**Kick-off: twin-gantry scanning and welding machine for truck and trailer panels**

Body builders still weld floors, sides and doors by hand, because tack-welded panels vary too much for a taught path. We will build a machine with two gantries: one finds the seams, the other MIG-welds them. Our buyer is an integrator who installs it in one customer's hall and adds the control cabinet, fence and programs. We plan 20 a year.

**Work**
- Panels are up to 1.5 m wide, 6.25 m long and 90 mm high, and weigh up to 420 kg. They lie with their upper face 600 mm above the floor. Long ones may overhang and be welded in several settings.
- In one setting, every seam in a field of 2.7 x 1.4 m must be scanned and welded, down to the skin 90 mm below the upper face, with the torch leaning up to 45° any way.
- The wire must meet the scanned seam within 0.5 mm.
- Gantries and cross travel: 25 m/min.
- Payload: 10 kg at the torch wrist's tool face (ISO 9409-1-50-4-M6), and 30 kg for the turning scan head.
- Welding current 350 A, wire from 15 kg spools, supply 380 V three-phase.

**Site**
- Space 7.5 x 5 m and 2.6 m high, with all axes at their ends, without cabinet, its leads or panel overhang.
- Machine mass up to 4 t. The hall crane lifts 1.5 t.
- The floor may be 20 mm out of level.
- Spatter and grinding dust are everywhere.

**Safety**
- A gantry that runs away at full speed, into its end or into the other gantry, must do no damage.
- Each gantry must have an emergency stop in reach from either side of the machine.

## Design

**Two gantries over one panel**

The seam has to be found and welded in the same setting, so both gantries must pass over the same panel. Two tracks end to end would need about 3.4 m for scanning and 4.1 m for welding. That uses up the 7.5 m before any end structure, and the panel would move between scan and weld. I put both bridges on one pair of 6.25 m floor beams, 3 m apart. The price is that neither bridge reaches the whole bed.

Rails on the floor would make the beams cheap to build but the columns about 1,070 mm tall. With the rail seats at 544.5 mm the columns are 522 mm, and under the same side force they bend nearly 9 times less, since (1,070/522)³ = 8.6. The beams become boxes 340 mm wide with 8 mm walls. Panels then come in from the near end or from above.

Plates and seats of one beam weigh 16,600 mm² x 6.25 m x 7,850 kg/m³ = 810 kg, and about 1,040 kg with ribs, soles, pads, rails, rack and covers. That suits the crane, so the frame ships as two beams and bolted ties. Each beam stands on eight M20 levelling feet, on which it can go 12 mm down and 30 mm up from its normal height. Six posts on three of the ties carry the panel. With half a 420 kg panel at its middle, a middle tie sags 2,060 N x 2,554³ / (48 x 210,000 x 3.2 million) = 1.1 mm, but that sag is already there when the seam is scanned.

**Keeping a 3 m bridge square**

A foot has four ball blocks on two rails, and its block rows are 395 mm apart. If I drove one side only, play at the blocks would grow 3,000/395 = 7.6 times at the other side: 0.05 mm becomes 0.38 mm, most of the seam tolerance. So each side has its own motor. A ball screw won't do for this length. A 32 mm screw 6 m long whirls near 110 rpm, which is 3.5 m/min even at 32 mm lead. I use rack and pinion: 3,000 rpm through 16:1 and 160 mm a turn give 30 m/min. A 400 W motor gives 1.27 N m x 16 x 0.94 / 0.0255 m = 750 N a side. At three times that, the pinion loads its shaft with 2,250 N / cos 20° = 2.4 kN, against a rating of 2.8 kN. The helical teeth add 0.8 kN of thrust, against 2.4 kN; the two together at peak force are to be tested.

The rails are only as straight as their seats. At 20 machines a year I weld the seats on as flat bar, stress-relieve and straighten the beam, then mill all its seats in one holding. The seats carry 5.5 mm of stock for this. One rail lies against a row of pins and its fellow is set from it. Columns, flanges and crossbeams are S235 weldments treated in the same way, and dowels repeat the columns' places.

The crossbeam is a 150 x 250 x 6 tube. With the torch carriage at mid-span, about 100 kg, it bends 1,000 N x 3,000³ / (48 x 210,000 x 40.3 million) = 0.07 mm. A 150 mm square tube would give 0.22 mm and bring the carriage's two rails 100 mm closer together. One rail lies on top and one hangs under a seat on the front face, 224.5 mm lower, so the pair holds the overhung slide. The carriages are routed aluminium plate.

**The scan head**

Three line sensors hang from an aluminium lid under a hollow rotary table that turns 92° each way. A sheet hood 800 mm across keeps spatter off them. It drops away after eight screws, and the sensors stay where they were calibrated. A 16 x 5 ball screw lifts the head 150 mm with 1.27 x 2π / 0.005 x 0.9 = 1,430 N. The 30 kg head with table and ram weighs about 400 N. A brake holds it when power goes. At its lowest the rim passes 8 mm above the bolt heads on the feet.

**The torch and its cables**

The ram runs 400 mm on a 20 x 10 ball screw, also braked. Below it come a swivel of 185° each way and a tilt of 92° each way, both with 50:1 strain wave units. A fixed pin can't stop an axis that turns more than 360° in all, so a loose ring between two pins gives half the range to each. The torch leans 13° in its clamp, which puts the wire tip on the swivel axis. With the tilt at zero, turning the swivel leaves the tip in place.

Held level, 10 kg at the tool face asks 98 N x 0.060 m = 5.9 N m of the tilt, which is rated 11 N m. The wrist's neck, fork and tilt head are 6061-T6, turned or milled. Two small shapes, the cable guard and the fork covers, are printed in nylon.

The power source could ride on the carriage beside the wire feeder, but its 47 kg would add nearly half to what the crossbeam carries. I set it on a tube platform at the right foot. The feeder and its spool stay on the carriage, close to the torch.

Two cable chains lie side by side along the right beam. The near bridge takes the outer one. Its long bracket crosses the inner tray where that chain has only its lower run, and the other bridge's short bracket ends before the outer chain. The tilt motor's cable goes down through the hollow swivel.

**When something runs away**

Switches on the feet trip 130 mm before the absorbers, and the drives need 50 mm. If that fails, half the welding bridge (about 565 kg in all) brings ½ x 283 x 0.5² = 35 J, and its drive pushes 2,250 N over 25 mm = 56 J. The absorber takes 147 J. Between two bridges that meet at full speed it is about 120 J a side. Rods 450 mm long keep their centres 1,025 mm apart, so a level torch stays 51 mm from the hood, or 26 mm with the absorbers fully pressed in.

**Building and servicing it**

Beams are levelled, anchored and tied first, then come rails, racks and blocks, then feet, columns and crossbeams on their dowels. Both slides, the hood and the wrist are built on the bench. The slides go on first, then the cable chains, the hood, the wrist and the power source, and then the cables. Last, the scanner and wire tip are calibrated on one target. Rail covers come off in 1.56 m lengths.

**Check against the brief**

- Common field: met. The switches end the travel 130 mm before the end absorbers and 120 mm before the bridges touch, so the scan head's axis covers 205 to 4,320 mm along the bed. The wire tip, leaning 45° either way, covers 1,573 to 5,028 mm. They share 2.75 m. On 6 m beams it would be 2.50 m, so the beams are 6.25 m long. Across, met: with switches 40 mm before the buffers, the torch has 2,190 − 2 x 330 = 1.53 m and the scan head 1.93 m. Both are centred between the beams, and so are the posts and the panel.
- Depth: met. The skin at 45° needs the tilt axis at about 840 mm; it goes from 730 to 1,130 mm.
- Lean: met from 13° to 45°, missed below 13°. The torch's lean in its clamp points along the tilt axis, so the tilt can't take it out and the wire never stands quite upright. The clamp must sit a quarter turn round on its mount, so that 13° of tilt sets the wire upright. The torch then passes 467 x sin 13° = 105 mm from the tilt axis, and when it tilts further that way its cable runs into the fork. Still to be worked out are the cable's loop round the wrist and how far the tilt may go on that side.
- Panel size, weight and height: met for 90 mm panels, with the upper face at 600 mm. The post caps are fixed at 510 mm, so thinner panels need packers, which have still to be drawn.
- 0.5 mm at the seam: to be tested. One arc minute at the tilt axis moves the tip 467 mm x tan(1/60°) = 0.14 mm, so the errors of scanner, axes and wrist must be added up first.
- Travel: met, 30 m/min.
- Wrist payload: met at the tool face. A 10 kg tool whose centre lies more than 50 mm beyond that face exceeds the tilt's rating when level.
- Scan head, 30 kg: met by the lift's force; the lid's stiffness is to be tested.
- Tool face, 350 A, spool and 380 V: met, with four M6 on a 50 mm circle, source and torch rated 350 A, a 15 kg spool and a three-phase 380 V source. The makers must state the duty cycle at 350 A.
- Space: met, about 6.75 x 4.4 m, and 2.33 m high over the feeder's handle.
- Mass: met. I estimate 3.1 t; a fuller count may reach 3.5 t: beams 2.1 t, bridges 1.0 t, and ties, trays, chains and cables 0.4 t.
- Single lift and floor level: met, 1.0 t and 42 mm of adjustment.
- Runaway: not shown yet, and to be tested. With both carriages at the right, the right sides of the bridges weigh about 360 and 245 kg, a reduced mass of 146 kg. When they meet they bring ½ x 146 x 1² + 56 = 129 J. If the bridges turn out 13% heavier, it is ½ x 165 x 1² + 56 = 139 J, and an M25 absorber takes only 136 J. So they are M27, which take 147 J over the same stroke, and their dogs hold them 2.5 mm clear of the block saddles. That leaves 8 J on estimated masses, without the motors' rotors. Both must be counted before release, and a larger absorber fitted if they bring more than 147 J.
- Emergency stops: met. On the left they sit at the end of each crossbeam. On the right, a button behind the crossbeam would be 0.5 m in from the trays' outer edge, and on the welding bridge one would have to reach over the power source. So each right-hand button sits at the end of a 50 mm square tube on the crossbeam's end cap, out at the trays' outer edge and 1.37 m above the floor.
- Spatter and dust: to be tested. The ball blocks have wipers and scrapers, but the racks have no cover above them and must get one.

Some weak spots stay open. An untilted torch reaches the panel long before the ram's lower stop, so only the program and the sprung torch mount guard against that. The buyer must be asked whether his control can limit the ram by the tilt. Raised to its upper switch and untilted, the wire clears the panel by 48 mm, so the torch should tilt up for loading. The long racks are open from above and, until they are covered, need regular cleaning.

The turned clamp isn't in the model below yet, and it holds up the release.

design.py (build123d, millimetres) builds the pieces and their assembly, and ends with product, the parts list, where each made piece names the folder of its shop programs. Its other words: bodies: what moves as one, the first standing still; joins: how the copies of a body hold; joints: a tree, each at 0 in the pose drawn; stops: copies that meet at the end of a range; couples: gears, screws, belts and cables; cables: drawn only; order: each copy with the way it comes from, and how far; show: about six seconds of the product at work; yearly: how many are made in a year; spec: the ratings, loads, sizes and flows of such a product; drives: what moves each axis; tools: tool points with their payload. Part 1 of 5:

FILE: design.py
"""Twin-gantry scanning and welding robot. x runs along a bridge, y along the floor beams, z up."""

import math
from contextlib import contextmanager
from types import SimpleNamespace as Sizes

from build123d import *


# ---------------------------------------------------------------- floor beams (x points outward)
GAUGE, BED = 3000, 6250
BEAM_W, WALL_T, DECK_T, FLOOR_T = 340, 8, 8, 6
BEAM_Z, DECK_Z = 50, 525
WALL_H = DECK_Z - DECK_T - BEAM_Z - FLOOR_T
PLATE_L = BED / 2  # plates are butt-welded at mid length
WINDOW, WINDOW_Z = (200, 100, 30), 270
END_RECESS = 25
RIB_T, RIB_COUNT, RIB_HOLE, RIB_SNIPE = 6, 6, (200, 300, 60), 20
SOLE, SOLE_COUNT = (640, 120, 20), 4
LEVEL_X, LEVEL_M, LEVEL_BASE, LEVEL_H = 255, 20, (120, 18), 110
ANCHOR_Y, ANCHOR_D, ANCHOR_LUG = 85, 14, 40  # each levelling foot's lug takes an M12 floor anchor
GRIND = 0.5  # stock on the ground faces of the feet
FACING, TOP_FACING = 5.5, 3.5  # stock on seats and flanges, and on a column's top; milled off once the weldment is stress-relieved and straightened to ISO 13920-E
SEAT_T, INNER_SEAT_W, OUTER_SEAT_W = 25 - FACING, 110, 120
SEAT_Z = DECK_Z + SEAT_T
WELD_BEVEL = 5  # at 45 degrees, for a flush groove weld along a seat where a fillet has no room
INNER_SEAT_X, OUTER_SEAT_X = (INNER_SEAT_W - BEAM_W) / 2, (BEAM_W - OUTER_SEAT_W) / 2
RAIL_X = 115
DATUM_PITCH, DATUM_OUT = 600, 4.5  # the master rail is pushed against a row of pins, and its fellow is set from it
RACK_H, RACK_W, RACK_HOLE, RACK_PITCH = 24, 22, 8, 125  # module 2; racks and pinions are drawn to their pitch lines, and the 1 m lengths of a rack as one
RACK_STRIP = (2 * RACK_HOLE, 15 - FACING)
RACK_X = INNER_SEAT_W - BEAM_W / 2 + 1  # free of the seat, to set the backlash
PINION_D = 50.93  # module 2, 24 helical teeth, 160 mm a turn
PINION_X = RACK_X + RACK_W + PINION_D / 2
SHEET_T = 1.5
COVER_X, COVER_H, COVER_LIP, COVER_SCREW_X = 154, 45, 57, 163.5
COVER_L, COVER_PITCH = BED / 4, 500  # four lengths to a side
HALF_SCREW_COUNT, HALF_PITCH = 4, 410
STOP, STOP_X, STOP_SCREWS = (30, 60, 40), 61, (11, 31)
ABSORBER = Sizes(m=27, pitch=1.5, body=107, rod=8, cap=(18, 8), proud=35, z=572)  # takes 147 J; a side of a bridge brings 92 J with its drive pushing, up to 139 J between the bridges
BUFFER_D, BUFFER_H, BUFFER_STUD = 30, 30, 10  # 660 N/mm; a carriage at full speed and force squeezes it 10 mm
CAM, CAM_X, CAM_AHEAD = (12, 160, 30), 26, 130  # trips so far ahead of the absorber; the drives stop a bridge in 50

# ---------------------------------------------------------------- ties, work posts, trays, chains
TIE, TIE_WALL, TIE_Z = 120, 3, 265
CONDUIT, CONDUIT_WALL = 40, 2
TIE_PAD, TIE_BOLTS = (220, 25, 210), (170, 170)
END_TIE_L = GAUGE + TIE_PAD[0]
SHIM_T = 3  # a pack of shims at each end of a middle tie, made up to the gap and drawn as one
MID_TIE_L, MID_TIE_YS = GAUGE - BEAM_W - 4 * TIE_PAD[1] - 2 * SHIM_T, (2100, BED - 2100)
DOUBLER, DOUBLER_SLOT, DOUBLER_X = (500, 8, 90), (110, 30, 170), 1310
POST, POST_XS, POST_CAP = 80, (-450, 450), (120, 120, 10)
WORK_Z, WORK_H = 600, 90
POST_L = WORK_Z - WORK_H - POST_CAP[2] - TIE_Z - TIE / 2
WORK, WORK_AT, WORK_BAR, WORK_PITCH, WORK_STRINGER = (1500, 6250), (0, -700), 160, 660, (130, 125)
TRAY, TRAY_T, TRAY_Z, TRAY_Y, TRAY_XS = (180, 2050, 100), 2, 200, 45, (305, 495)
TRAY_COUNT, TRAY_SCREWS = 3, (60, 1750)
ARM, ARM_WALL, ARM_L = 40, 5, 370
LONG_CHAIN = Sizes(w=140, h=55, pitch=67, radius=125, side=8, bar=(20, 5), end=80, screws=TRAY_SCREWS[0])
CROSS_CHAIN = Sizes(w=110, h=35, pitch=45, radius=120, side=6, bar=(14, 3), end=50, screws=50)
CHAIN_Y = TRAY_Y + (TRAY[1] - TRAY_SCREWS[1]) / 2
CHAIN_END_T = 4

# ---------------------------------------------------------------- bought guides, with the outer sizes and hole patterns of the HGH series; the low one is an EGH
GUIDES = {
    15: Sizes(rail=(15, 15), block=(34, 61, 28), lift=4.3, holes=(26, 26), m=4, thread=5, recess=5.3),
    20: Sizes(rail=(20, 17.5), block=(44, 77, 30), lift=4.6, holes=(32, 36), m=5, thread=6, recess=8.5),
    25: Sizes(rail=(23, 22), block=(48, 84, 40), lift=5.5, holes=(35, 35), m=6, thread=8, recess=9),
    "25 low": Sizes(rail=(23, 18), block=(48, 83, 33), lift=7, holes=(35, 35), m=6, thread=9, recess=9),
}
LONG_GUIDE, RAIL_PITCH = "25 low", 60  # the two butted lengths of a long rail are drawn as one

# ---------------------------------------------------------------- bridges (y from the column's centre)
SCAN_Y, WELD_Y = 1225, 5150
BLOCK_SADDLE = Sizes(xs=(-44, 26), length=70, h=16, flange=8, step=-24, recess=3.5, screws=40)  # reaches under the cover's lip to a block
BLOCK_TOP = SEAT_Z + GUIDES[LONG_GUIDE].block[2]
FOOT_Z = BLOCK_TOP + BLOCK_SADDLE.h
FOOT_W, FOOT_FRONT, FOOT_REAR, FOOT_T = 370, -180, 320, 25 - 2 * GRIND
FOOT_BLOCK_YS = (-130, 265)
DRIVE_Y, DRIVE_PLATE, DRIVE_PLATE_Y = 360, (80, 190, 10), 305
DRIVE_SPACER, DRIVE_SPACER_Y, DRIVE_SCREWS = (80, 60, 20), 246, (50, 32)  # brings the gearhead down to the rack
DOG, DOG_X, DOG_SCREWS = (40, 20, 66), 55, 22
DOG_Z = FOOT_Z + FOOT_T - DOG[2]
SENSOR_Y, SENSOR_L, SENSOR_GAP = 170, 70, 2
ROD_D, ROD_L = 25, 450  # keeps a level torch off the hood
TAB_T, TAB_ZS, TAB_AHEAD = 3, (42, 76), 120  # holds the switch that finds the other bridge's rod so far ahead of the absorber
TOW_T, TOW_W, TOW_X, TOW_SCREW_X, TOW_SCREWS, TOW_Z = 8, 80, 193, 169, 44, 502
TOW_R, TOW_GUSSET_H, TOW_GUSSET_WS = 12, 66, (36, 90)
COLUMN, COLUMN_WALL, TUBE_R = (200, 150), 6, 12
BASE_FLANGE, BASE_BOLTS = (280, 250, 25 - FACING), [(x, y) for x in (-122, 0, 122) for y in (-95, 95)]
TOP_FLANGE, TOP_BOLTS, PAD_T, CABLE_WAY = (270, 150, 15 - TOP_FACING), (236, 100), 25 - FACING, 92
DOWEL, SLIDE_DOWEL, COLUMN_DOWEL = (6, 16), (8, 32), (10, 24)  # ISO 2338
COLUMN_DOWELS = [(-120, 0), (120, 0)]  # at both ends of a column
GUSSET, GUSSET_X = (10, 45, 270), 83
GROMMET_HOLE, GROMMET_Z, SWITCH_HOLE = 90, 102, 14
LEAD_HOLE, LEAD_X, LEAD_Z = 70, -24, GROMMET_Z
CROSS, CROSS_L, CROSS_Z = (150, 250), 3270, 1190
COLUMN_Z = FOOT_Z + FOOT_T + BASE_FLANGE[2]
COLUMN_L = CROSS_Z - PAD_T - TOP_FLANGE[2] - COLUMN_Z
FACE_Y, CROSS_TOP = -CROSS[0] / 2, CROSS_Z + CROSS[1]
CAP_T, CAP_SCREWS, END_FRAME_T, END_WINDOW = 3, (114, 214), 8, (96, 184, 12)
CROSS_RAIL_L, CROSS_SEAT_T = 3000, 25 - FACING
TOP_SEAT_W, TOP_SEAT_Y, TOP_RAIL_Y, CROSS_RACK_Y, RACK_SEAT_T = 50, -33, -38, 62, 35 - FACING
LOW_SEAT_W, LOW_SEAT_Z, LOW_RAIL_Y = 50, 1235, -103
CROSS_PINION_Y = CROSS_RACK_Y - RACK_W - PINION_D / 2
TOP_COVER = Sizes(z=1390, top=1486, lip=8, screw_z=1402)
LOW_COVER = Sizes(z=1284, shelf=1257, out=55, skirt=1205, screw_z=1274)
STOP_BAR, STOP_BAR_X, STOP_BAR_Z, STOP_BAR_SCREWS = (90, 34, 30), 1230, 1312, 40
SWITCH, SWITCH_Z, SWITCH_SCREWS, SWITCH_LEAD_X = (80, 30, 40), 1352, 26, 1330
CROSS_BUFFER_X = STOP_BAR_X - STOP_BAR[0] / 2 - BUFFER_H
SWITCH_X = CROSS_BUFFER_X + BUFFER_H + SWITCH[0] / 2  # level with the steel stop
MAGNET, MAGNET_Y = (20, 10), 43  # on the dog; trips the switch 40 ahead of the buffer
SPARE_XS, SPARE_ZS, SPARE_PAIR_XS, SPARE_LEAD_X = (1308, 1435, 1502), (1335, 1372), (1441, 1461), 1525  # holes for a switch and a stop further out
TROUGH, TROUGH_Z, TROUGH_SCREW_Z = (120, 70), 1278, 1332
TROUGH_Y = TROUGH[0] / 2 - FACE_Y
CROSS_CHAIN_X, OUTLET_X, OUTLET_Z, OUTLET_D = 60, 420, 1390, 70
EARTH_X, EARTH_Z, SOLE_EARTH, SHELF_EARTH, LUG_T = 1590, 1250, (205, -25), (60, 35), 1
BUTTON_Z, BOARD, BOARD_Z, BOARD_HOLES, BOARD_T, STANDOFF_H = 58, (80, 100), -32, (68, 88), 1.6, 10
END_CAP_T, BUTTON_ARM, BUTTON_PLATE_T, SPANNER_WAY = 6, (50, 3, 445), 4, 42  # holds the stop button on the chains' side out at the trays' edge; its nut is tightened through the arm

# ---------------------------------------------------------------- carriages and their upright slides
SCAN_X, WELD_X = -105, 555
CARRIAGE_W, CARRIAGE_T, CARRIAGE_BACK, CARRIAGE_REAR, CARRIAGE_LEFT = 300, 20, -135, 185, -270
TOP_PLATE_Z = CROSS_TOP + CROSS_SEAT_T + GUIDES[25].block[2]
SLIDE_Z = LOW_SEAT_Z - GUIDES[25].block[2] - CARRIAGE_T
CARRIAGE_BLOCK_X, CROSS_DRIVE_X, KEEPER_W, GEARHEAD_RECESS = 105, -215, 58, 10
CROSS_DOG, CROSS_DOG_Z, CROSS_DOG_SCREWS = (40, 53, 76), 153, 46
SLIDE_DOWEL_X, SLIDE_DOWEL_IN = 85, 14
END_T, END_SCREWS, END_DOWEL_X = 40, (80, 18), 20  # head and tail of a slide
SLIDE_SWITCH, SLIDE_SWITCH_AHEAD, SLIDE_SWITCH_SCREWS = (25, 25, 39), 15, (15, 18)  # under the saddle; trips so far ahead of the buffers
SLIDE_LEAD_Z, CARRIAGE_LEAD_AT = 260, (50, -110)  # holes for its leads
LANTERN_H, LANTERN_FOOT, LANTERN_TOP, SPIGOT_H = 72, 10, 14, 4
COUPLING_Z, COUPLING_L, COUPLING_HUB, JOURNAL_END = 16, 44, 14, 34  # from the head plate's top
KEYS = {10: (3, 1.2), 12: (4, 1.5), 14: (5, 2), 16: (5, 2), 19: (6, 2.5)}  # DIN 6885: width, and height above the shaft
SERVOS = {  # standard servo flanges
    100: Sizes(square=40, pilot=30, circle=46, m=4, shaft=(8, 25), length=105, plug=(16, 10)),
    200: Sizes(square=60, pilot=50, circle=70, m=5, shaft=(14, 30), length=105, plug=(30, 22)),
    400: Sizes(square=60, pilot=50, circle=70, m=5, shaft=(14, 30), length=140, plug=(30, 22)),
    750: Sizes(square=80, pilot=70, circle=90, m=6, shaft=(19, 35), length=155, plug=(30, 16)),
}
SHIELD_T, FLAT = 10, 0.5  # set screws bear on a flat of the shaft
GEARHEAD = Sizes(d=70, length=90, adapter=(70, 50), corner=6, pilot=(52, 4.5), circle=62, shaft=(16, 36), shoulder=(20, 6), motor=140, ratio=16)  # size 70 planetary
TABLE_GEARHEAD = Sizes(d=62, length=90, adapter=(66, 45), corner=3, motor=105)
PINION_HUB_D, PINION_W, PINION_END, END_WASHER = 28, 26, 39, (5.5, 24, 2)
LIFT = Sizes(  # the hood's slide
    plate=(300, 425), guide=15, rail_x=38, rail_l=320, screw_d=16, lead=5, screw_y=-50, journal=10,
    nut=(28, 32), flange=(48, 40, 38), nut_m=5, saddle=(116, 46, 120), saddle_z=175, block_zs=(29, 91), head_z=370,
    bearing=(12, 28, 16), end_w=120, buffer_x=42, switch_x=0, servo=400, lantern=(84, 58, 70), coupling=(30, 10.5), dog_xs=(-130, 130))
RAM = Sizes(  # the torch's slide
    plate=(240, 710), guide=20, rail_x=62, rail_l=620, screw_d=20, lead=10, screw_y=-54, journal=12,
    nut=(36, 46), flange=(58, 44, 47), nut_m=6, saddle=(172, 50, 170), saddle_z=410, block_zs=(40, 130), head_z=670,
    bearing=(15, 32, 18), end_w=160, buffer_x=50, switch_x=24, servo=750, lantern=(104, 72, 90), coupling=(40, 14), dog_xs=(0,))
RAM_SHOULDER = (580, 80)
NUT_FLANGE_T, TAIL_BEARING = 10, (10, 26, 8)
CIRCLIP, CIRCLIP_GROOVE, TAIL_STUB = (9.6, 13.2, 1), 1.1, 3  # DIN 471, on the screw's end under its tail bearing
CHEEK, CHEEK_T, CHEEK_SCREWS, CHEEK_SCREW_Y, CHEEK_FOOT_PITCH = (25, 90), 8, (24, 20), 50, 160

# ---------------------------------------------------------------- hood
LIFT_RAM_T, LIFT_RAM_L, LIFT_RAM_SCREWS = 20, 350, (-35, 0, 35)
TABLE, TABLE_Y, TABLE_SCREWS, TABLE_MOTOR_Y, TABLE_DROP, TABLE_CIRCLE = (130, 45), -65, 108, -63, 55, 76
BRACKET_T = 15
TABLE_RANGE, TABLE_DOG, TABLE_DOG_SCREWS, TABLE_LUG_R = 92, (60, 30, 68), 42, 93  # two screw heads on the lid meet the dog
LID_D, LID_T, LID_BORE, LID_CIRCLE, LID_SCREWS = 530, 8, 60, 504, 8
HOOD_D, HOOD_TOP_D, HOOD_H, HOOD_SKIRT, HOOD_FLATS, HOOD_T = 800, 680, 280, 75, 716, 2
HOOD_FACETS, HOOD_RING_T, HOOD_RING_BORE = 6, 4, 480
GLAND_CIRCLE, GLAND_ANGLES, GLAND_H, HOOD_SLEEVE_D = 430, (-90, -10, 20, -105), 26, 19
CLIP = Sizes(w=12, wall=2, tab=1.2, screw=20)  # DIN 3016-1
CLIPS = {1: (230, -60), 2: (255, -45)}  # radius and angle, by gland; they hold down the two sleeves that swing under the crossbeam
EYE, EYE_TILT, EYE_RADIUS, EYE_ANGLES, EYE_DROP, EYE_SCREWS = (45, 130, 80), 15, 150, (90, 210, 330), 80, 70
EYE_BRACKET, EYE_BRACKET_T = (40, 100, 110), 3
TRIGGER_AT, HEX_SPACER_H = (0, -130), 12

# ---------------------------------------------------------------- ram, wrist and torch
RAM_AXIS_Y, SHELF_T, SHELF_SCREW_XS = -172, 30, (-66, -22, 22, 66)
RAM_BAR_T, RAM_BAR_L, RAM_BAR_SCREW_Z = 20, 375, 210  # hangs the wrist below the saddle
RAM_COVER_R, RAM_COVER_Z, RAM_COVER_L, RAM_COVER_BACK, RAM_COVER_SCREW_YS = 88.5, 1352, 728, 164, (15, 60)
RAM_LID_BACK, RAM_LID_HOLE = 55, 70
SWIVEL = Sizes(d=90, h=25, pilot=54, circle=81, out=(70, 22), out_circle=58, shaft=(25, 21, 57))  # hollow strain wave unit, size 20
SWIVEL_PULLEY, SWIVEL_CENTRES, SWIVEL_PULLEY_Z = (38.2, 22), 45, 5  # HTD 3M, 40 teeth
STAND, STAND_T, STAND_H, STAND_POSTS = (104, 68, 13), 8, 30, [(x, y) for x in (-43, 43) for y in (-21, 21)]
NECK_D, NECK_L, NECK_GAP, NECK_WEB, NECK_WAY, NECK_SKIRT, NECK_BORE = 120, 130, 5, 10, 24, 94, 90
GUARD = Sizes(d=19, bore=16, top=62, flange=(44, 3), screws=35)  # turns with the neck and keeps the cable off the reducer's fast shaft
SWIVEL_RANGE, STOP_RING = 185, Sizes(t=4, d=124, lug_d=140, neck_pin=53.5, shelf_pin=66)  # the ring floats between two pins, and each gives half the range
STOP_SLOT = 7  # takes a 6 mm pin
FORK, FORK_GAP, FORK_ROOF, FORK_SHOULDER, FORK_SPIGOT_H, FORK_BAY = (120, 100, 175), 76, 55, 20, 18, 10
TILT_CENTRES, TILT_PULLEY, TILT_PULLEY_X, BELT = 114, (22.9, 12), 60, (9, 1.2)  # HTD 3M, 24 teeth
BELT_Z, RIM = 1.5, (2.5, 1.2)  # each pulley of a pair has one rim, on opposite sides of the belt
TILT_MOTOR_X, MOTOR_POCKET, MOTOR_PLATE, MOTOR_PLATE_SCREWS = 44, (52, 62), (74, 52, 6), (62, 24)
TILT = Sizes(d=79, flange=7, body=(63, 30), circle=71, out=(44, 6), out_circle=30, shaft=(8, 21))  # strain wave unit, size 17
HEAD_D, HEAD_W, HEAD_NOSE, HEAD_WEB = 90, 74, (70, 48), 10
AXLE_D, AXLE_FLANGE, AXLE_CIRCLE, AXLE_BEARING = 44, (64, 5), 55, (40, 62, 12)  # a stub in the cheek, and a 6908 in the head
TILT_RANGE, TILT_STOP_R, TILT_STOP_DEPTH = 92, 38, 8  # a screw in the cheek ends in a groove of the head
FORK_COVER, FORK_COVER_WALL, FORK_COVER_TOP, FORK_COVER_SCREWS = 16, 3, 160, [(y, z) for y in (-37, 37) for z in (58, 148)]
TOOL_FLANGE, TOOL_PILOT, TOOL_RECESS, TOOL_CIRCLE, TOOL_PIN = (63, 12), 31.5, 6, 50, 6  # ISO 9409-1-50-4-M6
FLANGE_SCREW_ANGLE, FLANGE_DOWEL_IN = 22.5, 9  # its own four screws and dowel
MOUNT_D, MOUNT_L, MOUNT_NECK, MOUNT_SCREWS = 64, 145, (38, 60), 20
CLAMP, CLAMP_SLIT, CLAMP_SCREW_X = (120, 48, 30), 5, -86
TORCH_LEAN, TORCH_REACH = 13, 232  # the tip lies on the swivel axis, so far under the clamp; the pack leaves in line, past the fork's cover
TORCH_D, TORCH_BODY, TORCH_NECK_D, TORCH_NOZZLE, TORCH_PLUG = 30, (215, 385), 18, (24, 80), (24, 25)  # lengths from the tip
COLLAR, COLLAR_SEAT = (36, 10), 264  # sets the torch's height in its clamp
PEDESTAL, PEDESTAL_WALL, PEDESTAL_AT, PEDESTAL_HOLE = (330, 150, 300), 4, (-160, 0), 92
PEDESTAL_SCREWS = [(x, y) for x in (-145, -25) for y in (-50, 50)]
FEEDER, FEEDER_X, FEEDER_SCREWS, SPOOL, SPOOL_AT = (200, 260, 190), -190, (170, 100), (300, 100), (235, 200)

# ---------------------------------------------------------------- platform and power source
FRAME, FRAME_WALL, FRAME_GAP, FRAME_X, FRAME_L = 40, 3, 20, -140, 730
FRAME_YS = (FOOT_FRONT + FRAME / 2, FOOT_REAR - FRAME / 2)
FRAME_BOLT_XS, FRAME_SPACER_XS = (0, 160), (-120, 220, 570)
WELDER, WELDER_X, WELDER_Y, RUNNER, RUNNER_X, BEZEL_T = (300, 600, 480), 428, -175, (70, 60), 110, 40

CABINET_PLUG = (100, 130, 56)  # the cabinet stands apart
WORK_CLAMP, WORK_CLAMP_X = (70, 50), 250

# ---------------------------------------------------------------- threads
PITCH = {3: 0.5, 4: 0.7, 5: 0.8, 6: 1, 8: 1.25, 10: 1.5, 12: 1.75, 20: 2.5}
CLEARANCE = {3: 3.4, 4: 4.5, 5: 5.5, 6: 6.6, 8: 9, 10: 11, 12: 13.5}
COUNTERBORE = {4: 8, 5: 10, 6: 11, 8: 15}
CAP_HEAD = {3: 5.5, 4: 7, 5: 8.5, 6: 10, 8: 13, 12: 18}
M8_RECESS = 9
SUNK_HEAD = 2.24
WASHERS = {4: (4.3, 9, 0.8), 5: (5.3, 10, 1), 8: (8.4, 16, 1.6)}  # ISO 7089
LEAD_IN, PRESS, SLIP = 0.5, 0.02, 0.02
CUT = Mode.SUBTRACT
ON, UNDER = (Align.CENTER, Align.CENTER, Align.MIN), (Align.CENTER, Align.CENTER, Align.MAX)


# ================================================================ patterns, faces and features
def grid(dx, dy, centre=(0, 0)):
    return [(centre[0] + i * dx / 2, centre[1] + j * dy / 2) for i in (-1, 1) for j in (-1, 1)]


def polar(radius, angle):
    return radius * math.cos(math.radians(angle)), radius * math.sin(math.radians(angle))


def ring(d, count=4, start=45, centre=(0, 0)):
    return [(centre[0] + x, centre[1] + y) for x, y in (polar(d / 2, start + 360 * k / count) for k in range(count))]


def row(length, pitch):
    """Places at this pitch, centred on a length about 0."""
    count = round(length / pitch)
    return [(k - (count - 1) / 2) * pitch for k in range(count)]


def top(z, points=((0, 0),)):
    """Spots on a face; each spot's z axis points out of the face."""
    return [Pos(x, y, z) for x, y in points]


def bottom(z, points=((0, 0),)):
    return [Pos(x, y, z) * Rot(180, 0, 0) for x, y in points]


def front(y, points=((0, 0),)):
    return [Pos(x, y, z) * Rot(90, 0, 0) for x, z in points]


def back(y, points=((0, 0),)):
    return [Pos(x, y, z) * Rot(-90, 0, 0) for x, z in points]


def right(x, points=((0, 0),)):
    return [Pos(x, y, z) * Rot(0, 90, 0) for y, z in points]


def left(x, points=((0, 0),)):
    return [Pos(x, y, z) * Rot(0, -90, 0) for y, z in points]


def block(xs, ys, zs, mode=Mode.ADD):
    with Locations((sum(xs) / 2, sum(ys) / 2, sum(zs) / 2)):
        Box(abs(xs[1] - xs[0]), abs(ys[1] - ys[0]), abs(zs[1] - zs[0]), mode=mode)


def across(width):
    return -width / 2, width / 2


def disc(d, z0, z1, mode=Mode.ADD, at=(0, 0)):
    with Locations((*at, min(z0, z1))):
        Cylinder(d / 2, abs(z1 - z0), align=ON, mode=mode)


def bosses(spots, d, height):
    with Locations(*spots):
        Cylinder(d / 2, height, align=ON)


def recesses(spots, d, depth):
    with Locations(*spots):
        Cylinder(d / 2, depth, align=UNDER, mode=CUT)


HOLES = []  # the hole table of the piece that is being built, for its programs


def listed(spots, kind, d, depth, **more):
    HOLES.extend(Sizes(spot=spot, kind=kind, d=d, depth=depth, **more) for spot in spots)
    recesses(spots, d, depth)


def pierced(spots, d, depth):
    """Holes that the laser cuts in the flat."""
    listed(spots, "pierced", d, depth)


def drilled(spots, d, depth, blind=False):
    listed(spots, "drilled", d, depth, blind=blind)


def tapped(spots, m, depth, blind=False, pitch=None):
    pitch = pitch or PITCH[m]
    listed(spots, "tapped", m, depth, blind=blind, pitch=pitch)
    if blind:
        recesses(spots, round(m - pitch + 0.01, 1), depth + 3 * pitch)


def reamed(spots, d, depth, blind=False):
    listed(spots, "reamed", d, depth, blind=blind)


def dowel_holes(spots, dowel, depth, fit, blind=False):
    reamed(spots, dowel[0] + fit, depth, blind)


def cones(spots, d):
    with Locations(*spots):
        Cone(0, d / 2, d / 2, align=UNDER, mode=CUT)


def countersunk(spots, m, depth):
    listed(spots, "drilled", CLEARANCE[m], depth, blind=False, sink=SUNK_HEAD * m)
    cones(spots, SUNK_HEAD * m)


def counterbored(spots, m, depth, recess):
    drilled(spots, CLEARANCE[m], depth)
    listed(spots, "counterbored", COUNTERBORE[m], recess)


def bored(spots, d, depth, blind=False):
    """An H7 seat with its lead-in."""
    listed(spots, "bored", d, depth, blind=blind)
    with Locations(*spots):
        Cone(d / 2, d / 2 + LEAD_IN, LEAD_IN, align=UNDER, mode=CUT)


def tube_section(plane, w, h, wall):
    with BuildSketch(plane) as section:
        RectangleRounded(w, h, 2 * wall)
        RectangleRounded(w - 2 * wall, h - 2 * wall, wall, mode=CUT)
    return section.sketch


def sheet_section(corners, t, radius=None):
    """A sheet's section in the XZ plane, through the corners of its middle line; the inside radius is one thickness unless given."""
    with BuildSketch(Plane.XZ) as section:
        with BuildLine():
            FilletPolyline(*corners, radius=(radius or t) + t / 2)
        trace(line_width=t)
    return section.sketch


def half_section(points):
    with BuildSketch(Plane.XZ) as section:
        with BuildLine():
            Polyline(*points, close=True)
        make_face()
    return section.sketch


def stop_slot(plane, radius, swing):
    """An arc about the plane's y axis, in which a 6 mm pin swings so far each way."""
    half = swing - math.degrees((STOP_SLOT - DOWEL[0]) / 2 / radius)
    with BuildSketch(plane) as slot:
        with BuildLine(mode=Mode.PRIVATE) as middle:
            CenterArc((0, 0), radius, 90 - half, 2 * half)
        SlotArc(middle.edge(), STOP_SLOT)
    return slot.sketch


def make_bar(w, length, h):
    with BuildPart() as bar:
        Box(w, length, h, align=ON)
    return bar.part


def make_tube(size, wall, length):
    with BuildPart() as tube:
        extrude(tube_section(Plane.YZ, size, size, wall), length / 2, both=True)
    return tube.part


# ================================================================ floor beams, ties and trays
LONG_RAIL_YS, LONG_RACK_YS = row(BED, RAIL_PITCH), row(BED, RACK_PITCH)
COVER_SCREW_YS = row(COVER_L, COVER_PITCH)
STOP_SCREW_YS = [end * (BED / 2 - y) for end in (-1, 1) for y in STOP_SCREWS]
DATUM_X = (GUIDES[25].rail[0] + DOWEL[0]) / 2
LONG_DATUMS = [(RAIL_X + DATUM_X - OUTER_SEAT_X, y) for y in row(BED, DATUM_PITCH)]
ARM_X = (BEAM_W + ARM_L) / 2
TRAY_YS = [TRAY_Y + (k + 0.5) * TRAY[1] - BED / 2 for k in range(TRAY_COUNT)]


def make_beam_floor():
    return make_bar(BEAM_W, PLATE_L, FLOOR_T)


def make_beam_deck():
    return make_bar(BEAM_W, PLATE_L, DECK_T)


def make_beam_wall():
    with BuildPart() as wall:
        with BuildSketch(Plane.YZ):
            Rectangle(PLATE_L, WALL_H, align=(Align.CENTER, Align.MIN))
            with Locations((0, WINDOW_Z)):
                RectangleRounded(*WINDOW, mode=CUT)  # for the lifting sling
        extrude(amount=WALL_T / 2, both=True)
    return wall.part


def make_diaphragm():
    with BuildPart() as rib:
        with BuildSketch(Plane.XZ) as outline:
            Rectangle(BEAM_W - 2 * WALL_T, WALL_H)
            chamfer(outline.vertices(), RIB_SNIPE)
            RectangleRounded(*RIB_HOLE, mode=CUT)
        extrude(amount=RIB_T / 2, both=True)
    return rib.part


def make_beam_end():
    return make_bar(BEAM_W - 2 * WALL_T, WALL_T, WALL_H)


SOLE_SPOTS = [(-LEVEL_X, 0), (LEVEL_X, 0)]


def make_sole():
    with BuildPart() as sole:
        Box(*SOLE, align=ON)
        tapped(top(SOLE[2], SOLE_SPOTS), LEVEL_M, SOLE[2])
        tapped(top(SOLE[2], [SOLE_EARTH]), 6, SOLE[2])
    return sole.part


def make_rail_seat(width, x):
    side = math.copysign(1, x)
    with BuildPart() as seat:
        Box(width, BED, SEAT_T, align=ON)
        if side < 0:
            chamfer(seat.edges().filter_by(Axis.Y).group_by(Axis.X)[-1].sort_by(Axis.Z)[0], WELD_BEVEL)  # welded before the rack strip is laid beside it
        tapped(top(SEAT_T, [(side * RAIL_X - x, y) for y in LONG_RAIL_YS]), GUIDES[LONG_GUIDE].m, SEAT_T)
        tapped(top(SEAT_T, [(side * COVER_SCREW_X - x, at + y) for at in row(BED, COVER_L) for y in COVER_SCREW_YS]), 4, 9, blind=True)
        if side > 0:
            tapped(top(SEAT_T, [(STOP_X - x, y) for y in STOP_SCREW_YS]), 8, SEAT_T)
            dowel_holes(top(SEAT_T, LONG_DATUMS), DOWEL, SEAT_T, -PRESS)
    return seat.part


def make_inner_seat():
    return make_rail_seat(INNER_SEAT_W, INNER_SEAT_X)


def make_outer_seat():
    return make_rail_seat(OUTER_SEAT_W, OUTER_SEAT_X)


def make_rack_strip():
    with BuildPart() as strip:
        Box(RACK_STRIP[0], BED, RACK_STRIP[1], align=ON)
        tapped(top(RACK_STRIP[1], [(0, y) for y in LONG_RACK_YS]), 6, RACK_STRIP[1])
    return strip.part


def make_end_cam():
    return make_bar(*CAM)


RAIL_COVER_FOLD = [(BEAM_W / 2 - COVER_X, SHEET_T / 2), (0, SHEET_T / 2), (0, COVER_H), (-COVER_LIP, COVER_H)]
RAIL_COVER_SPOTS = top(SHEET_T, [(COVER_SCREW_X - COVER_X, y) for y in COVER_SCREW_YS])


def make_rail_cover():
    with BuildPart() as cover:
        extrude(sheet_section(RAIL_COVER_FOLD, SHEET_T), COVER_L / 2, both=True)
        pierced(RAIL_COVER_SPOTS, CLEARANCE[4], SHEET_T)
    return cover.part


STOP_SPOTS = top(STOP[2], [(0, y - STOP[1] / 2) for y in STOP_SCREWS])


def make_end_stop():
    with BuildPart() as stop:
        Box(*STOP, align=ON)
        drilled(STOP_SPOTS, CLEARANCE[8], STOP[2])
    return stop.part


TIE_SPOTS = front(-TIE_PAD[1], grid(*TIE_BOLTS))


def make_tie_pad():
    with BuildPart() as pad:
        block(across(TIE_PAD[0]), (-TIE_PAD[1], 0), across(TIE_PAD[2]))
        tapped(TIE_SPOTS, 12, TIE_PAD[1])
    return pad.part


def make_tie_flange():
    with BuildPart() as flange:
        block(across(TIE_PAD[0]), (-TIE_PAD[1], 0), across(TIE_PAD[2]))
        drilled(TIE_SPOTS, CLEARANCE[12], TIE_PAD[1])
    return flange.part


def make_tie_shim():
    with BuildPart() as shim:
        with BuildSketch(Plane.XZ):
            Rectangle(TIE_PAD[0], TIE_PAD[2])
            with Locations(*grid(*TIE_BOLTS)):
                Circle(CLEARANCE[12] / 2 + 1, mode=CUT)
        extrude(amount=-SHIM_T)
    return shim.part


def make_end_tie():
    return make_tube(TIE, TIE_WALL, END_TIE_L)


def make_middle_tie():
    return make_tube(TIE, TIE_WALL, MID_TIE_L)


def make_tie_conduit():
    return make_tube(CONDUIT, CONDUIT_WALL, END_TIE_L)


def make_tie_doubler():
    with BuildPart() as doubler:
        with BuildSketch(Plane.XZ):
            RectangleRounded(DOUBLER[0], DOUBLER[2], 5)
            with Locations((DOUBLER_SLOT[2], 0)):
                RectangleRounded(*DOUBLER_SLOT[:2], 5, mode=CUT)
        extrude(amount=DOUBLER[1])
    return doubler.part


def make_work_post():
    return make_tube(POST, TIE_WALL, POST_L)


def make_post_cap():
    return make_bar(*POST_CAP)


def make_tray_arm():
    with BuildPart() as arm:
        extrude(tube_section(Plane.YZ, ARM, ARM, ARM_WALL), ARM_L / 2, both=True)
        tapped(top(ARM / 2, [(x + dx - ARM_X, 0) for x in TRAY_XS for dx in across(TRAY_SCREWS[0])]), 5, ARM_WALL)
    return arm.part


def channel(w, h, t):
    return [((t - w) / 2, h), ((t - w) / 2, t / 2), ((w - t) / 2, t / 2), ((w - t) / 2, h)]


TRAY_FOLD = channel(TRAY[0], TRAY[2], TRAY_T)


def make_chain_tray():
    with BuildPart() as tray:
        extrude(sheet_section(TRAY_FOLD, TRAY_T), TRAY[1] / 2, both=True)
        pierced(top(TRAY_T, grid(*TRAY_SCREWS)), CLEARANCE[6], TRAY_T)
    return tray.part


# ================================================================ feet and columns
FOOT_BLOCKS = [(x, y) for x in (-RAIL_X, RAIL_X) for y in FOOT_BLOCK_YS]
RISER_X = (BLOCK_SADDLE.xs[0] + BLOCK_SADDLE.step) / 2
RISER_POINTS = [(x + math.copysign(1, x) * RISER_X, y + dy) for x, y in FOOT_BLOCKS for dy in across(BLOCK_SADDLE.screws)]
BLOCK_POINTS = grid(*GUIDES[LONG_GUIDE].holes)
FRAME_BOLTS = [(x, y) for x in FRAME_BOLT_XS for y in FRAME_YS]
TOOLING_HOLES = grid(120, 80)  # under the column, to screw the foot down for machining
TOW_POINTS = [(TOW_SCREW_X, y) for y in across(TOW_SCREWS)]


def make_block_saddle():
    s = BLOCK_SADDLE
    with BuildPart() as saddle:
        block(s.xs, across(s.length), (0, s.h))
        block((s.step, s.xs[1]), across(s.length), (s.flange, s.h), CUT)
        counterbored(top(s.flange, BLOCK_POINTS), 6, s.flange, s.recess)
        tapped(top(s.h, [(RISER_X, y) for y in across(s.screws)]), 8, s.h)
    return saddle.part


def drive_points(side):
    return grid(*DRIVE_SCREWS, (side * PINION_X, DRIVE_SPACER_Y))


def make_foot(side):
    dog_points = [(side * DOG_X + x, FOOT_T / 2) for x in across(DOG_SCREWS)]
    with BuildPart() as foot:
        block(across(FOOT_W), (FOOT_FRONT, FOOT_REAR), (0, FOOT_T))
        counterbored(top(FOOT_T, RISER_POINTS), 8, FOOT_T, M8_RECESS)
        drilled(top(FOOT_T, TOOLING_HOLES), CLEARANCE[5], FOOT_T)
        tapped(top(FOOT_T, BASE_BOLTS), 12, FOOT_T)
        dowel_holes(top(FOOT_T, COLUMN_DOWELS), COLUMN_DOWEL, FOOT_T, -PRESS)
        drilled(top(FOOT_T, drive_points(side)), 10, FOOT_T)  # wide, to set the backlash
        tapped(front(FOOT_FRONT, dog_points) + back(FOOT_REAR, dog_points), 8, 18, blind=True)
        tapped(top(FOOT_T, [(side * CAM_X, SENSOR_Y)]), 12, FOOT_T, pitch=1)
        if side > 0:
            tapped(top(FOOT_T, TOW_POINTS), 6, FOOT_T)
            tapped(top(FOOT_T, FRAME_BOLTS), 8, FOOT_T)
    return foot.part


def make_right_foot():
    return make_foot(1)


def make_left_foot():
    return make_foot(-1)


def gearhead_seat(z, centre):
    """Pilot, way for the pinion's hub, and screws from below; z is the gearhead's face."""
    d, depth = GEARHEAD.pilot[0], GEARHEAD.pilot[1] + 0.5
    bored(top(z, [centre]), d, depth, blind=True)
    drilled(top(z - depth, [centre]), PINION_HUB_D + 4, DRIVE_PLATE[2] - depth)
    countersunk(bottom(z - DRIVE_PLATE[2], ring(GEARHEAD.circle, centre=centre)), 5, DRIVE_PLATE[2])


def make_drive_plate():
    with BuildPart() as plate:
        Box(*DRIVE_PLATE, align=UNDER)
        gearhead_seat(0, (0, DRIVE_Y - DRIVE_PLATE_Y))
        tapped(top(0, grid(*DRIVE_SCREWS, (0, DRIVE_SPACER_Y - DRIVE_PLATE_Y))), 8, DRIVE_PLATE[2])
    return plate.part


def make_drive_spacer():
    with BuildPart() as spacer:
        Box(*DRIVE_SPACER, align=UNDER)
        drilled(top(0, grid(*DRIVE_SCREWS)), CLEARANCE[8], DRIVE_SPACER[2])
    return spacer.part


DOG_SPOTS = front(-DOG[1], [(x, FOOT_Z + FOOT_T / 2 - DOG_Z) for x in across(DOG_SCREWS)])
DOG_FACE, DOG_BACK = (spots(y, [(0, ABSORBER.z - DOG_Z)]) for spots, y in ((front, -DOG[1]), (back, 0)))


def make_dog(for_rod):
    with BuildPart() as dog:
        block(across(DOG[0]), (-DOG[1], 0), (0, DOG[2]))
        drilled(DOG_SPOTS, CLEARANCE[8], DOG[1])
        if for_rod:
            drilled(DOG_FACE, CLEARANCE[12], DOG[1])
        else:
            tapped(DOG_FACE, ABSORBER.m, DOG[1], pitch=ABSORBER.pitch)
    return dog.part


def make_foot_dog():
    return make_dog(False)


def make_rod_dog():
    return make_dog(True)


TAB_SWITCH_X = ABSORBER.proud + TAB_AHEAD
TAB_FOLD = [(TAB_T / 2, TAB_ZS[0]), (TAB_T / 2, TAB_ZS[1] - TAB_T / 2), (TAB_SWITCH_X + 15, TAB_ZS[1] - TAB_T / 2)]
TAB_SPOTS = right(TAB_T, [(y, DOG[2] - FOOT_T / 2) for y in across(DOG_SCREWS)])
TAB_SWITCH_SPOT = top(TAB_ZS[1], [(TAB_SWITCH_X, 0)])


def make_switch_tab():
    with BuildPart() as tab:
        extrude(sheet_section(TAB_FOLD, TAB_T), DOG[0] / 2, both=True)
        pierced(TAB_SPOTS, CLEARANCE[8], TAB_T)
        pierced(TAB_SWITCH_SPOT, 12.5, TAB_T)
    return tab.part


def make_buffer_rod():
    with BuildPart() as rod:
        disc(ROD_D, 0, ROD_L)
        tapped(bottom(0), 12, 24, blind=True)
    return rod.part


def tow_fold(tray_x):
    drop = TOW_Z - FOOT_Z - TOW_T / 2
    return [(COVER_X + 3 - TOW_X, -TOW_T / 2), (0, -TOW_T / 2), (0, drop), (tray_x + LONG_CHAIN.w / 2 - TOW_X, drop)]


TOW_SPOTS = bottom(-TOW_T, [(x - TOW_X, y) for x, y in TOW_POINTS])


def make_tow_arm(tray_x):
    with BuildPart() as arm:
        extrude(sheet_section(tow_fold(tray_x), TOW_T, TOW_R), TOW_W / 2, both=True)
        drilled(TOW_SPOTS, CLEARANCE[6], TOW_T)
        tapped(top(TOW_Z - FOOT_Z, [(tray_x + x - TOW_X, 0) for x in across(LONG_CHAIN.screws)]), 5, TOW_T)
    return arm.part


def make_long_tow_arm():
    return make_tow_arm(TRAY_XS[1])


def make_short_tow_arm():
    return make_tow_arm(TRAY_XS[0])


def make_tow_gusset(w):
    h, snipe = TOW_GUSSET_H, 2 * TOW_T
    with BuildPart() as gusset:
        extrude(half_section([(snipe, 0), (w, 0), (w, TOW_T), (TOW_T, h), (0, h), (0, snipe)]), TOW_T / 2, both=True)
    return gusset.part


def make_long_tow_gusset():
    return make_tow_gusset(TOW_GUSSET_WS[1])


def make_short_tow_gusset():
    return make_tow_gusset(TOW_GUSSET_WS[0])


def make_column(lead_hole):
    with BuildPart() as column:
        extrude(tube_section(Plane.XY, *COLUMN, COLUMN_WALL), COLUMN_L)
        drilled(right(COLUMN[0] / 2, [(0, GROMMET_Z)]), GROMMET_HOLE, COLUMN_WALL)
        if lead_hole:
            drilled(back(COLUMN[1] / 2, [(LEAD_X, LEAD_Z)]), LEAD_HOLE, COLUMN_WALL)
    return column.part


def make_right_column():
    return make_column(True)


def make_left_column():
    return make_column(False)


def make_base_flange():
    with BuildPart() as flange:
        Box(*BASE_FLANGE, align=ON)
        drilled(top(BASE_FLANGE[2], BASE_BOLTS), CLEARANCE[12], BASE_FLANGE[2])
        dowel_holes(bottom(0, COLUMN_DOWELS), COLUMN_DOWEL, BASE_FLANGE[2], SLIP)
    return flange.part


def make_top_flange():
    with BuildPart() as flange:
        with BuildSketch():
            Rectangle(*TOP_FLANGE[:2])
            Circle(CABLE_WAY / 2, mode=CUT)
        extrude(amount=TOP_FLANGE[2])
        drilled(top(TOP_FLANGE[2], grid(*TOP_BOLTS)), CLEARANCE[12], TOP_FLANGE[2])
        dowel_holes(top(TOP_FLANGE[2], COLUMN_DOWELS), COLUMN_DOWEL, TOP_FLANGE[2], -PRESS)
    return flange.part


def make_column_gusset():
    t, w, h = GUSSET
    with BuildPart() as gusset:
        with BuildSketch(Plane.YZ):
            Polygon((t / 2, 0), (w, 0), (w, t), (t / 2, h), (0, h), (0, t / 2), align=None)
        extrude(amount=t / 2, both=True)
    return gusset.part


# ================================================================ crossbeams
CROSS_MID = CROSS_Z + CROSS[1] / 2
CROSS_RAIL_XS, CROSS_RACK_XS = row(CROSS_RAIL_L, RAIL_PITCH), row(CROSS_RAIL_L, RACK_PITCH)
HALF_L = CROSS_L / 2  # covers and troughs come in two lengths
HALF_SCREWS = row(HALF_SCREW_COUNT * HALF_PITCH, HALF_PITCH)
CROSS_SCREW_XS = [at + x for at in row(CROSS_L, HALF_L) for x in HALF_SCREWS]


SWITCH_LEAD_SPOTS = front(FACE_Y, [(end * SWITCH_LEAD_X, SWITCH_Z - CROSS_MID) for end in (-1, 1)])
OUTLET_SPOT = back(-FACE_Y, [(OUTLET_X, OUTLET_Z - CROSS_MID)])
EARTH_SPOT = front(-FACE_Y - COLUMN_WALL, [(EARTH_X, EARTH_Z - CROSS_MID)])
BUTTON_HOLE, BUTTON_L = 22.5, 45  # IEC 60947-5-1, 22 mm


def make_crossbeam():
    t = COLUMN_WALL
    with BuildPart() as beam:
        extrude(tube_section(Plane.YZ, *CROSS, t), CROSS_L / 2, both=True)
        drilled(bottom(-CROSS[1] / 2, [(x, 0) for x in across(GAUGE)]), CABLE_WAY, t)
        drilled(OUTLET_SPOT, OUTLET_D, t)
        tapped(front(FACE_Y, [(x, cover.screw_z - CROSS_MID) for x in CROSS_SCREW_XS for cover in (TOP_COVER, LOW_COVER)]), 4, t)
        tapped(back(-FACE_Y, [(x, TROUGH_SCREW_Z - CROSS_MID) for x in CROSS_SCREW_XS]), 4, t)
        tapped(front(FACE_Y, [(end * STOP_BAR_X + x, STOP_BAR_Z - CROSS_MID) for end in (-1, 1) for x in across(STOP_BAR_SCREWS)]), 8, t)
        tapped(front(FACE_Y, [(end * SWITCH_X, SWITCH_Z + z - CROSS_MID) for end in (-1, 1) for z in across(SWITCH_SCREWS)]), 4, t)
        drilled(SWITCH_LEAD_SPOTS, SWITCH_HOLE, t)
        tapped(front(FACE_Y, [(x, z - CROSS_MID) for x in SPARE_XS for z in SPARE_ZS]), 4, t)
        tapped(front(FACE_Y, [(x, STOP_BAR_Z - CROSS_MID) for x in SPARE_PAIR_XS]), 8, t)
        drilled(front(FACE_Y, [(SPARE_LEAD_X, SWITCH_Z - CROSS_MID)]), SWITCH_HOLE, t)
        tapped(back(-FACE_Y, [(EARTH_X, EARTH_Z - CROSS_MID)]), 6, t)
    return beam.part


def make_crossbeam_pad():
    with BuildPart() as pad:
        with BuildSketch():
            Rectangle(*TOP_FLANGE[:2])
            Circle(CABLE_WAY / 2, mode=CUT)
        extrude(amount=PAD_T)
        tapped(bottom(0, grid(*TOP_BOLTS)), 12, PAD_T)
        dowel_holes(bottom(0, COLUMN_DOWELS), COLUMN_DOWEL, PAD_T, SLIP)
    return pad.part


def make_end_frame():
    with BuildPart() as frame:
        with BuildSketch():
            RectangleRounded(CROSS[0] - 2 * COLUMN_WALL, CROSS[1] - 2 * COLUMN_WALL, COLUMN_WALL + 1)
            RectangleRounded(*END_WINDOW, mode=CUT)
        extrude(amount=-END_FRAME_T)
        tapped(top(0, grid(*CAP_SCREWS)), 5, END_FRAME_T)
    return frame.part


STANDOFF_POINTS = grid(*BOARD_HOLES, (0, BOARD_Z))


def make_cap(wired):
    with BuildPart() as cap:
        with BuildSketch():
            RectangleRounded(*CROSS, TUBE_R / 2)
            with Locations(*grid(*CAP_SCREWS)):
                Circle(CLEARANCE[5] / 2, mode=CUT)
            with Locations((0, BUTTON_Z)):
                Circle((BUTTON_HOLE if wired else SPANNER_WAY) / 2, mode=CUT)
        extrude(amount=CAP_T if wired else END_CAP_T)
        if wired:
            drilled(top(CAP_T, STANDOFF_POINTS), 4.2, CAP_T)
    return cap.part


def make_end_cap():
    return make_cap(False)


def make_wiring_cap():
    return make_cap(True)


def make_button_arm():
    return make_tube(*BUTTON_ARM)


def make_button_plate():
    size, wall, _ = BUTTON_ARM
    with BuildPart() as plate:
        with BuildSketch():
            RectangleRounded(size, size, 2 * wall)
            Circle(BUTTON_HOLE / 2, mode=CUT)
        extrude(amount=BUTTON_PLATE_T)
    return plate.part


def make_cross_seat(width, points, t=CROSS_SEAT_T, datums=(), bevelled=False):
    with BuildPart() as seat:
        Box(CROSS_RAIL_L, width, t, align=ON)
        if bevelled:
            chamfer(seat.edges().filter_by(Axis.X).group_by(Axis.Y)[-1], WELD_BEVEL)
        tapped(top(t, points), 6, CROSS_SEAT_T, blind=t > CROSS_SEAT_T)
        if datums:
            dowel_holes(top(t, datums), DOWEL, t, -PRESS)
    return seat.part


LOW_SEAT_Y = FACE_Y - LOW_SEAT_W / 2
CROSS_DATUMS = [(x, TOP_RAIL_Y + DATUM_X - TOP_SEAT_Y) for x in row(CROSS_RAIL_L, DATUM_PITCH)]


def make_top_seat():
    return make_cross_seat(TOP_SEAT_W, [(x, TOP_RAIL_Y - TOP_SEAT_Y) for x in CROSS_RAIL_XS], datums=CROSS_DATUMS)

def make_low_seat():
    return make_cross_seat(LOW_SEAT_W, [(x, LOW_RAIL_Y - LOW_SEAT_Y) for x in CROSS_RAIL_XS], bevelled=True)


def make_cross_rack_seat():
    return make_cross_seat(RACK_STRIP[0], [(x, 0) for x in CROSS_RACK_XS], RACK_SEAT_T)


TOP_COVER_FOLD = [(-SHEET_T / 2, 0), (-SHEET_T / 2, TOP_COVER.top - TOP_COVER.z), (TOP_COVER.lip, TOP_COVER.top - TOP_COVER.z)]
TOP_COVER_SPOTS = left(-SHEET_T, [(y, TOP_COVER.screw_z - TOP_COVER.z) for y in HALF_SCREWS])
LOW_COVER_FOLD = [(x - SHEET_T / 2, z - LOW_COVER.z) for x, z in ((0, LOW_COVER.z), (0, LOW_COVER.shelf), (-LOW_COVER.out, LOW_COVER.shelf), (-LOW_COVER.out, LOW_COVER.skirt))]
LOW_COVER_SPOTS = left(-SHEET_T, [(y, LOW_COVER.screw_z - LOW_COVER.z) for y in HALF_SCREWS])
TROUGH_FOLD = channel(*TROUGH, SHEET_T)
TROUGH_POINTS = [(y, TROUGH_SCREW_Z - TROUGH_Z) for y in HALF_SCREWS]
TROUGH_SPOTS = right(SHEET_T - TROUGH[0] / 2, TROUGH_POINTS)


def make_top_cover():
    with BuildPart() as cover:
        extrude(sheet_section(TOP_COVER_FOLD, SHEET_T), HALF_L / 2, both=True)
        pierced(TOP_COVER_SPOTS, CLEARANCE[4], SHEET_T)
    return cover.part


def make_low_cover():
    with BuildPart() as cover:
        extrude(sheet_section(LOW_COVER_FOLD, SHEET_T), HALF_L / 2, both=True)
        pierced(LOW_COVER_SPOTS, CLEARANCE[4], SHEET_T)
    return cover.part


def make_trough():
    with BuildPart() as trough:
        extrude(sheet_section(TROUGH_FOLD, SHEET_T), HALF_L / 2, both=True)
        pierced(TROUGH_SPOTS, CLEARANCE[4], SHEET_T)
        pierced(right(TROUGH[0] / 2, TROUGH_POINTS), 12, SHEET_T)  # for the driver
        pierced(top(SHEET_T, [(x, HALF_L / 2 - CROSS_CHAIN_X) for x in across(CROSS_CHAIN.screws)]), CLEARANCE[5], SHEET_T)
    return trough.part


STOP_BAR_SPOTS = front(-STOP_BAR[1], [(x, 0) for x in across(STOP_BAR_SCREWS)])
STOP_BAR_BUFFER = left(-STOP_BAR[0] / 2, [(BUFFER_D / 2 - STOP_BAR[1], 0)])


def make_stop_bar():
    with BuildPart() as bar:
        block(across(STOP_BAR[0]), (-STOP_BAR[1], 0), across(STOP_BAR[2]))
        drilled(STOP_BAR_SPOTS, CLEARANCE[8], STOP_BAR[1])
        tapped(STOP_BAR_BUFFER, 8, BUFFER_STUD + 2, blind=True)
    return bar.part


# ================================================================ carriages
CARRIAGE_XS = (-CARRIAGE_BLOCK_X, CARRIAGE_BLOCK_X)
BLOCK_RECESS = 7


def carriage_block_points(y):
    return [point for x in CARRIAGE_XS for point in grid(*GUIDES[25].holes, (x, y))]


CROSS_DRIVE_AT = (CROSS_DRIVE_X, CROSS_PINION_Y)
EDGE_POINTS = [(x, CARRIAGE_T / 2) for x in CARRIAGE_XS]
EDGE_DOWELS = front(CARRIAGE_BACK, [(x, CARRIAGE_T / 2) for x in (-SLIDE_DOWEL_X, SLIDE_DOWEL_X)])


def make_carriage_top():
    t = CARRIAGE_T
    with BuildPart() as plate:
        with BuildSketch() as outline:
            with Locations((0, CARRIAGE_BACK)):
                Rectangle(CARRIAGE_W, CARRIAGE_REAR - CARRIAGE_BACK, align=(Align.CENTER, Align.MIN))
            Rectangle(-CARRIAGE_LEFT, CROSS[0], align=(Align.MAX, Align.CENTER))  # tongue for the motor
            fillet([v for v in outline.vertices() if abs(v.Y) < CROSS[0] / 2 + 1], 10)
        extrude(amount=t)
        counterbored(top(t, carriage_block_points(TOP_RAIL_Y)), 6, t, BLOCK_RECESS)
        drilled(top(t, [CROSS_DRIVE_AT]), GEARHEAD.d + 2, GEARHEAD_RECESS, blind=True)
        gearhead_seat(t - GEARHEAD_RECESS, CROSS_DRIVE_AT)
        drilled(top(t, [CARRIAGE_LEAD_AT]), SWITCH_HOLE, t)
        tapped(top(t, [(0, TROUGH_Y + y) for y in across(CROSS_CHAIN.screws)]), 5, t)
        tapped(top(t, PEDESTAL_SCREWS), 6, t)
        tapped(front(CARRIAGE_BACK, EDGE_POINTS), 8, 18, blind=True)
        dowel_holes(EDGE_DOWELS, SLIDE_DOWEL, SLIDE_DOWEL_IN + 2, -PRESS, blind=True)
    return plate.part


def make_carriage_keeper():
    t = CARRIAGE_T
    with BuildPart() as keeper:
        block(across(CARRIAGE_W), (CARRIAGE_BACK, CARRIAGE_BACK + KEEPER_W), (0, t))
        counterbored(bottom(0, carriage_block_points(LOW_RAIL_Y)), 6, t, BLOCK_RECESS)
        tapped(front(CARRIAGE_BACK, EDGE_POINTS), 8, 18, blind=True)
    return keeper.part


MAGNET_POINT = [(MAGNET_Y, SWITCH_Z - SLIDE_Z - CROSS_DOG_Z)]


def make_carriage_dog():
    with BuildPart() as dog:
        block(across(CROSS_DOG[0]), (0, CROSS_DOG[1]), across(CROSS_DOG[2]))
        tapped(front(0, [(0, z) for z in across(CROSS_DOG_SCREWS)]), 8, 18, blind=True)
        tapped(right(CROSS_DOG[0] / 2, MAGNET_POINT) + left(-CROSS_DOG[0] / 2, MAGNET_POINT), 4, 10, blind=True)
    return dog.part


# ================================================================ upright slides (y = 0 on the plate's front face, z = 0 at its foot)
SLIDE_MOUNT_SPOTS = front(0, [(x, z + CARRIAGE_T / 2) for x in CARRIAGE_XS for z in (0, TOP_PLATE_Z - SLIDE_Z)])


def rail_middle(s):
    return (END_T + s.head_z) / 2


def end_screw_points(z=0):
    return grid(*END_SCREWS, (0, z + END_T / 2))


def end_dowel_points(z=0):
    return [(x, z + END_T / 2) for x in (-END_DOWEL_X, END_DOWEL_X)]


def dog_spots(s):
    return front(0, [(x, CROSS_DOG_Z + z) for x in s.dog_xs for z in across(CROSS_DOG_SCREWS)])


def slide_switch_places(s):
    """The middle of each sensing face, on the plate; the leads point at each other."""
    inset = BUFFER_H + SLIDE_SWITCH_AHEAD
    return [Pos(s.switch_x, 0, END_T + inset), Pos(s.switch_x, 0, s.head_z - inset) * Rot(0, 180, 0)]


SLIDE_SWITCH_POINTS = [(x, SLIDE_SWITCH_SCREWS[1]) for x in across(SLIDE_SWITCH_SCREWS[0])]
CHEEK_L, CHEEK_FOOT_X = LIFT.head_z + END_T, (CHEEK[0] + CHEEK_T) / 2
CHEEK_POINTS = grid(*CHEEK_SCREWS, (-CHEEK_SCREW_Y, END_T / 2))
CHEEK_FOOT_ZS = row(3 * CHEEK_FOOT_PITCH, CHEEK_FOOT_PITCH)
CHEEK_FOOT_POINTS = [(side * (LIFT.end_w / 2 + CHEEK_FOOT_X), CHEEK_L / 2 + z) for side in (-1, 1) for z in CHEEK_FOOT_ZS]


def make_slide_plate(s, shoulder=None):
    (w, h), t = s.plate, CARRIAGE_T
    edge = [(w / 2, 0), (w / 2, shoulder[0]), (shoulder[1], h)] if shoulder else [(w / 2, 0), (w / 2, h)]
    with BuildPart() as plate:
        extrude(half_section(edge + [(-x, z) for x, z in edge[::-1]]), t, dir=(0, 1, 0))
        drilled(SLIDE_MOUNT_SPOTS + dog_spots(s), CLEARANCE[8], t)
        dowel_holes(back(t, [(x, TOP_PLATE_Z - SLIDE_Z + t / 2) for x in (-SLIDE_DOWEL_X, SLIDE_DOWEL_X)]), SLIDE_DOWEL, t, SLIP)
        counterbored(back(t, end_screw_points() + end_screw_points(s.head_z)), 8, t, M8_RECESS)
        dowel_holes(back(t, end_dowel_points() + end_dowel_points(s.head_z)), SLIDE_DOWEL, t, SLIP)
        tapped(front(0, [(x, rail_middle(s) + z) for x in (-s.rail_x, s.rail_x) for z in row(s.rail_l, RAIL_PITCH)]), GUIDES[s.guide].m, t)
        tapped([place * spot for place in slide_switch_places(s) for spot in front(0, SLIDE_SWITCH_POINTS)], 4, 10, blind=True)
        drilled(front(0, [(s.switch_x, SLIDE_LEAD_Z)]), SWITCH_HOLE, t)
        if s is LIFT:
            tapped(front(0, CHEEK_FOOT_POINTS), 5, t)
    return plate.part


def make_lift_plate():
    return make_slide_plate(LIFT)


def make_ram_plate():
    return make_slide_plate(RAM, RAM_SHOULDER)


def buffer_points(s):
    return [(x, s.screw_y) for x in (-s.buffer_x, s.buffer_x)]


def end_plate_holes(buffer_spots):
    tapped(back(0, end_screw_points()), 8, 21, blind=True)
    dowel_holes(back(0, end_dowel_points()), SLIDE_DOWEL, SLIDE_DOWEL_IN + 2, -PRESS, blind=True)
    tapped(buffer_spots, 8, BUFFER_STUD + 2, blind=True)
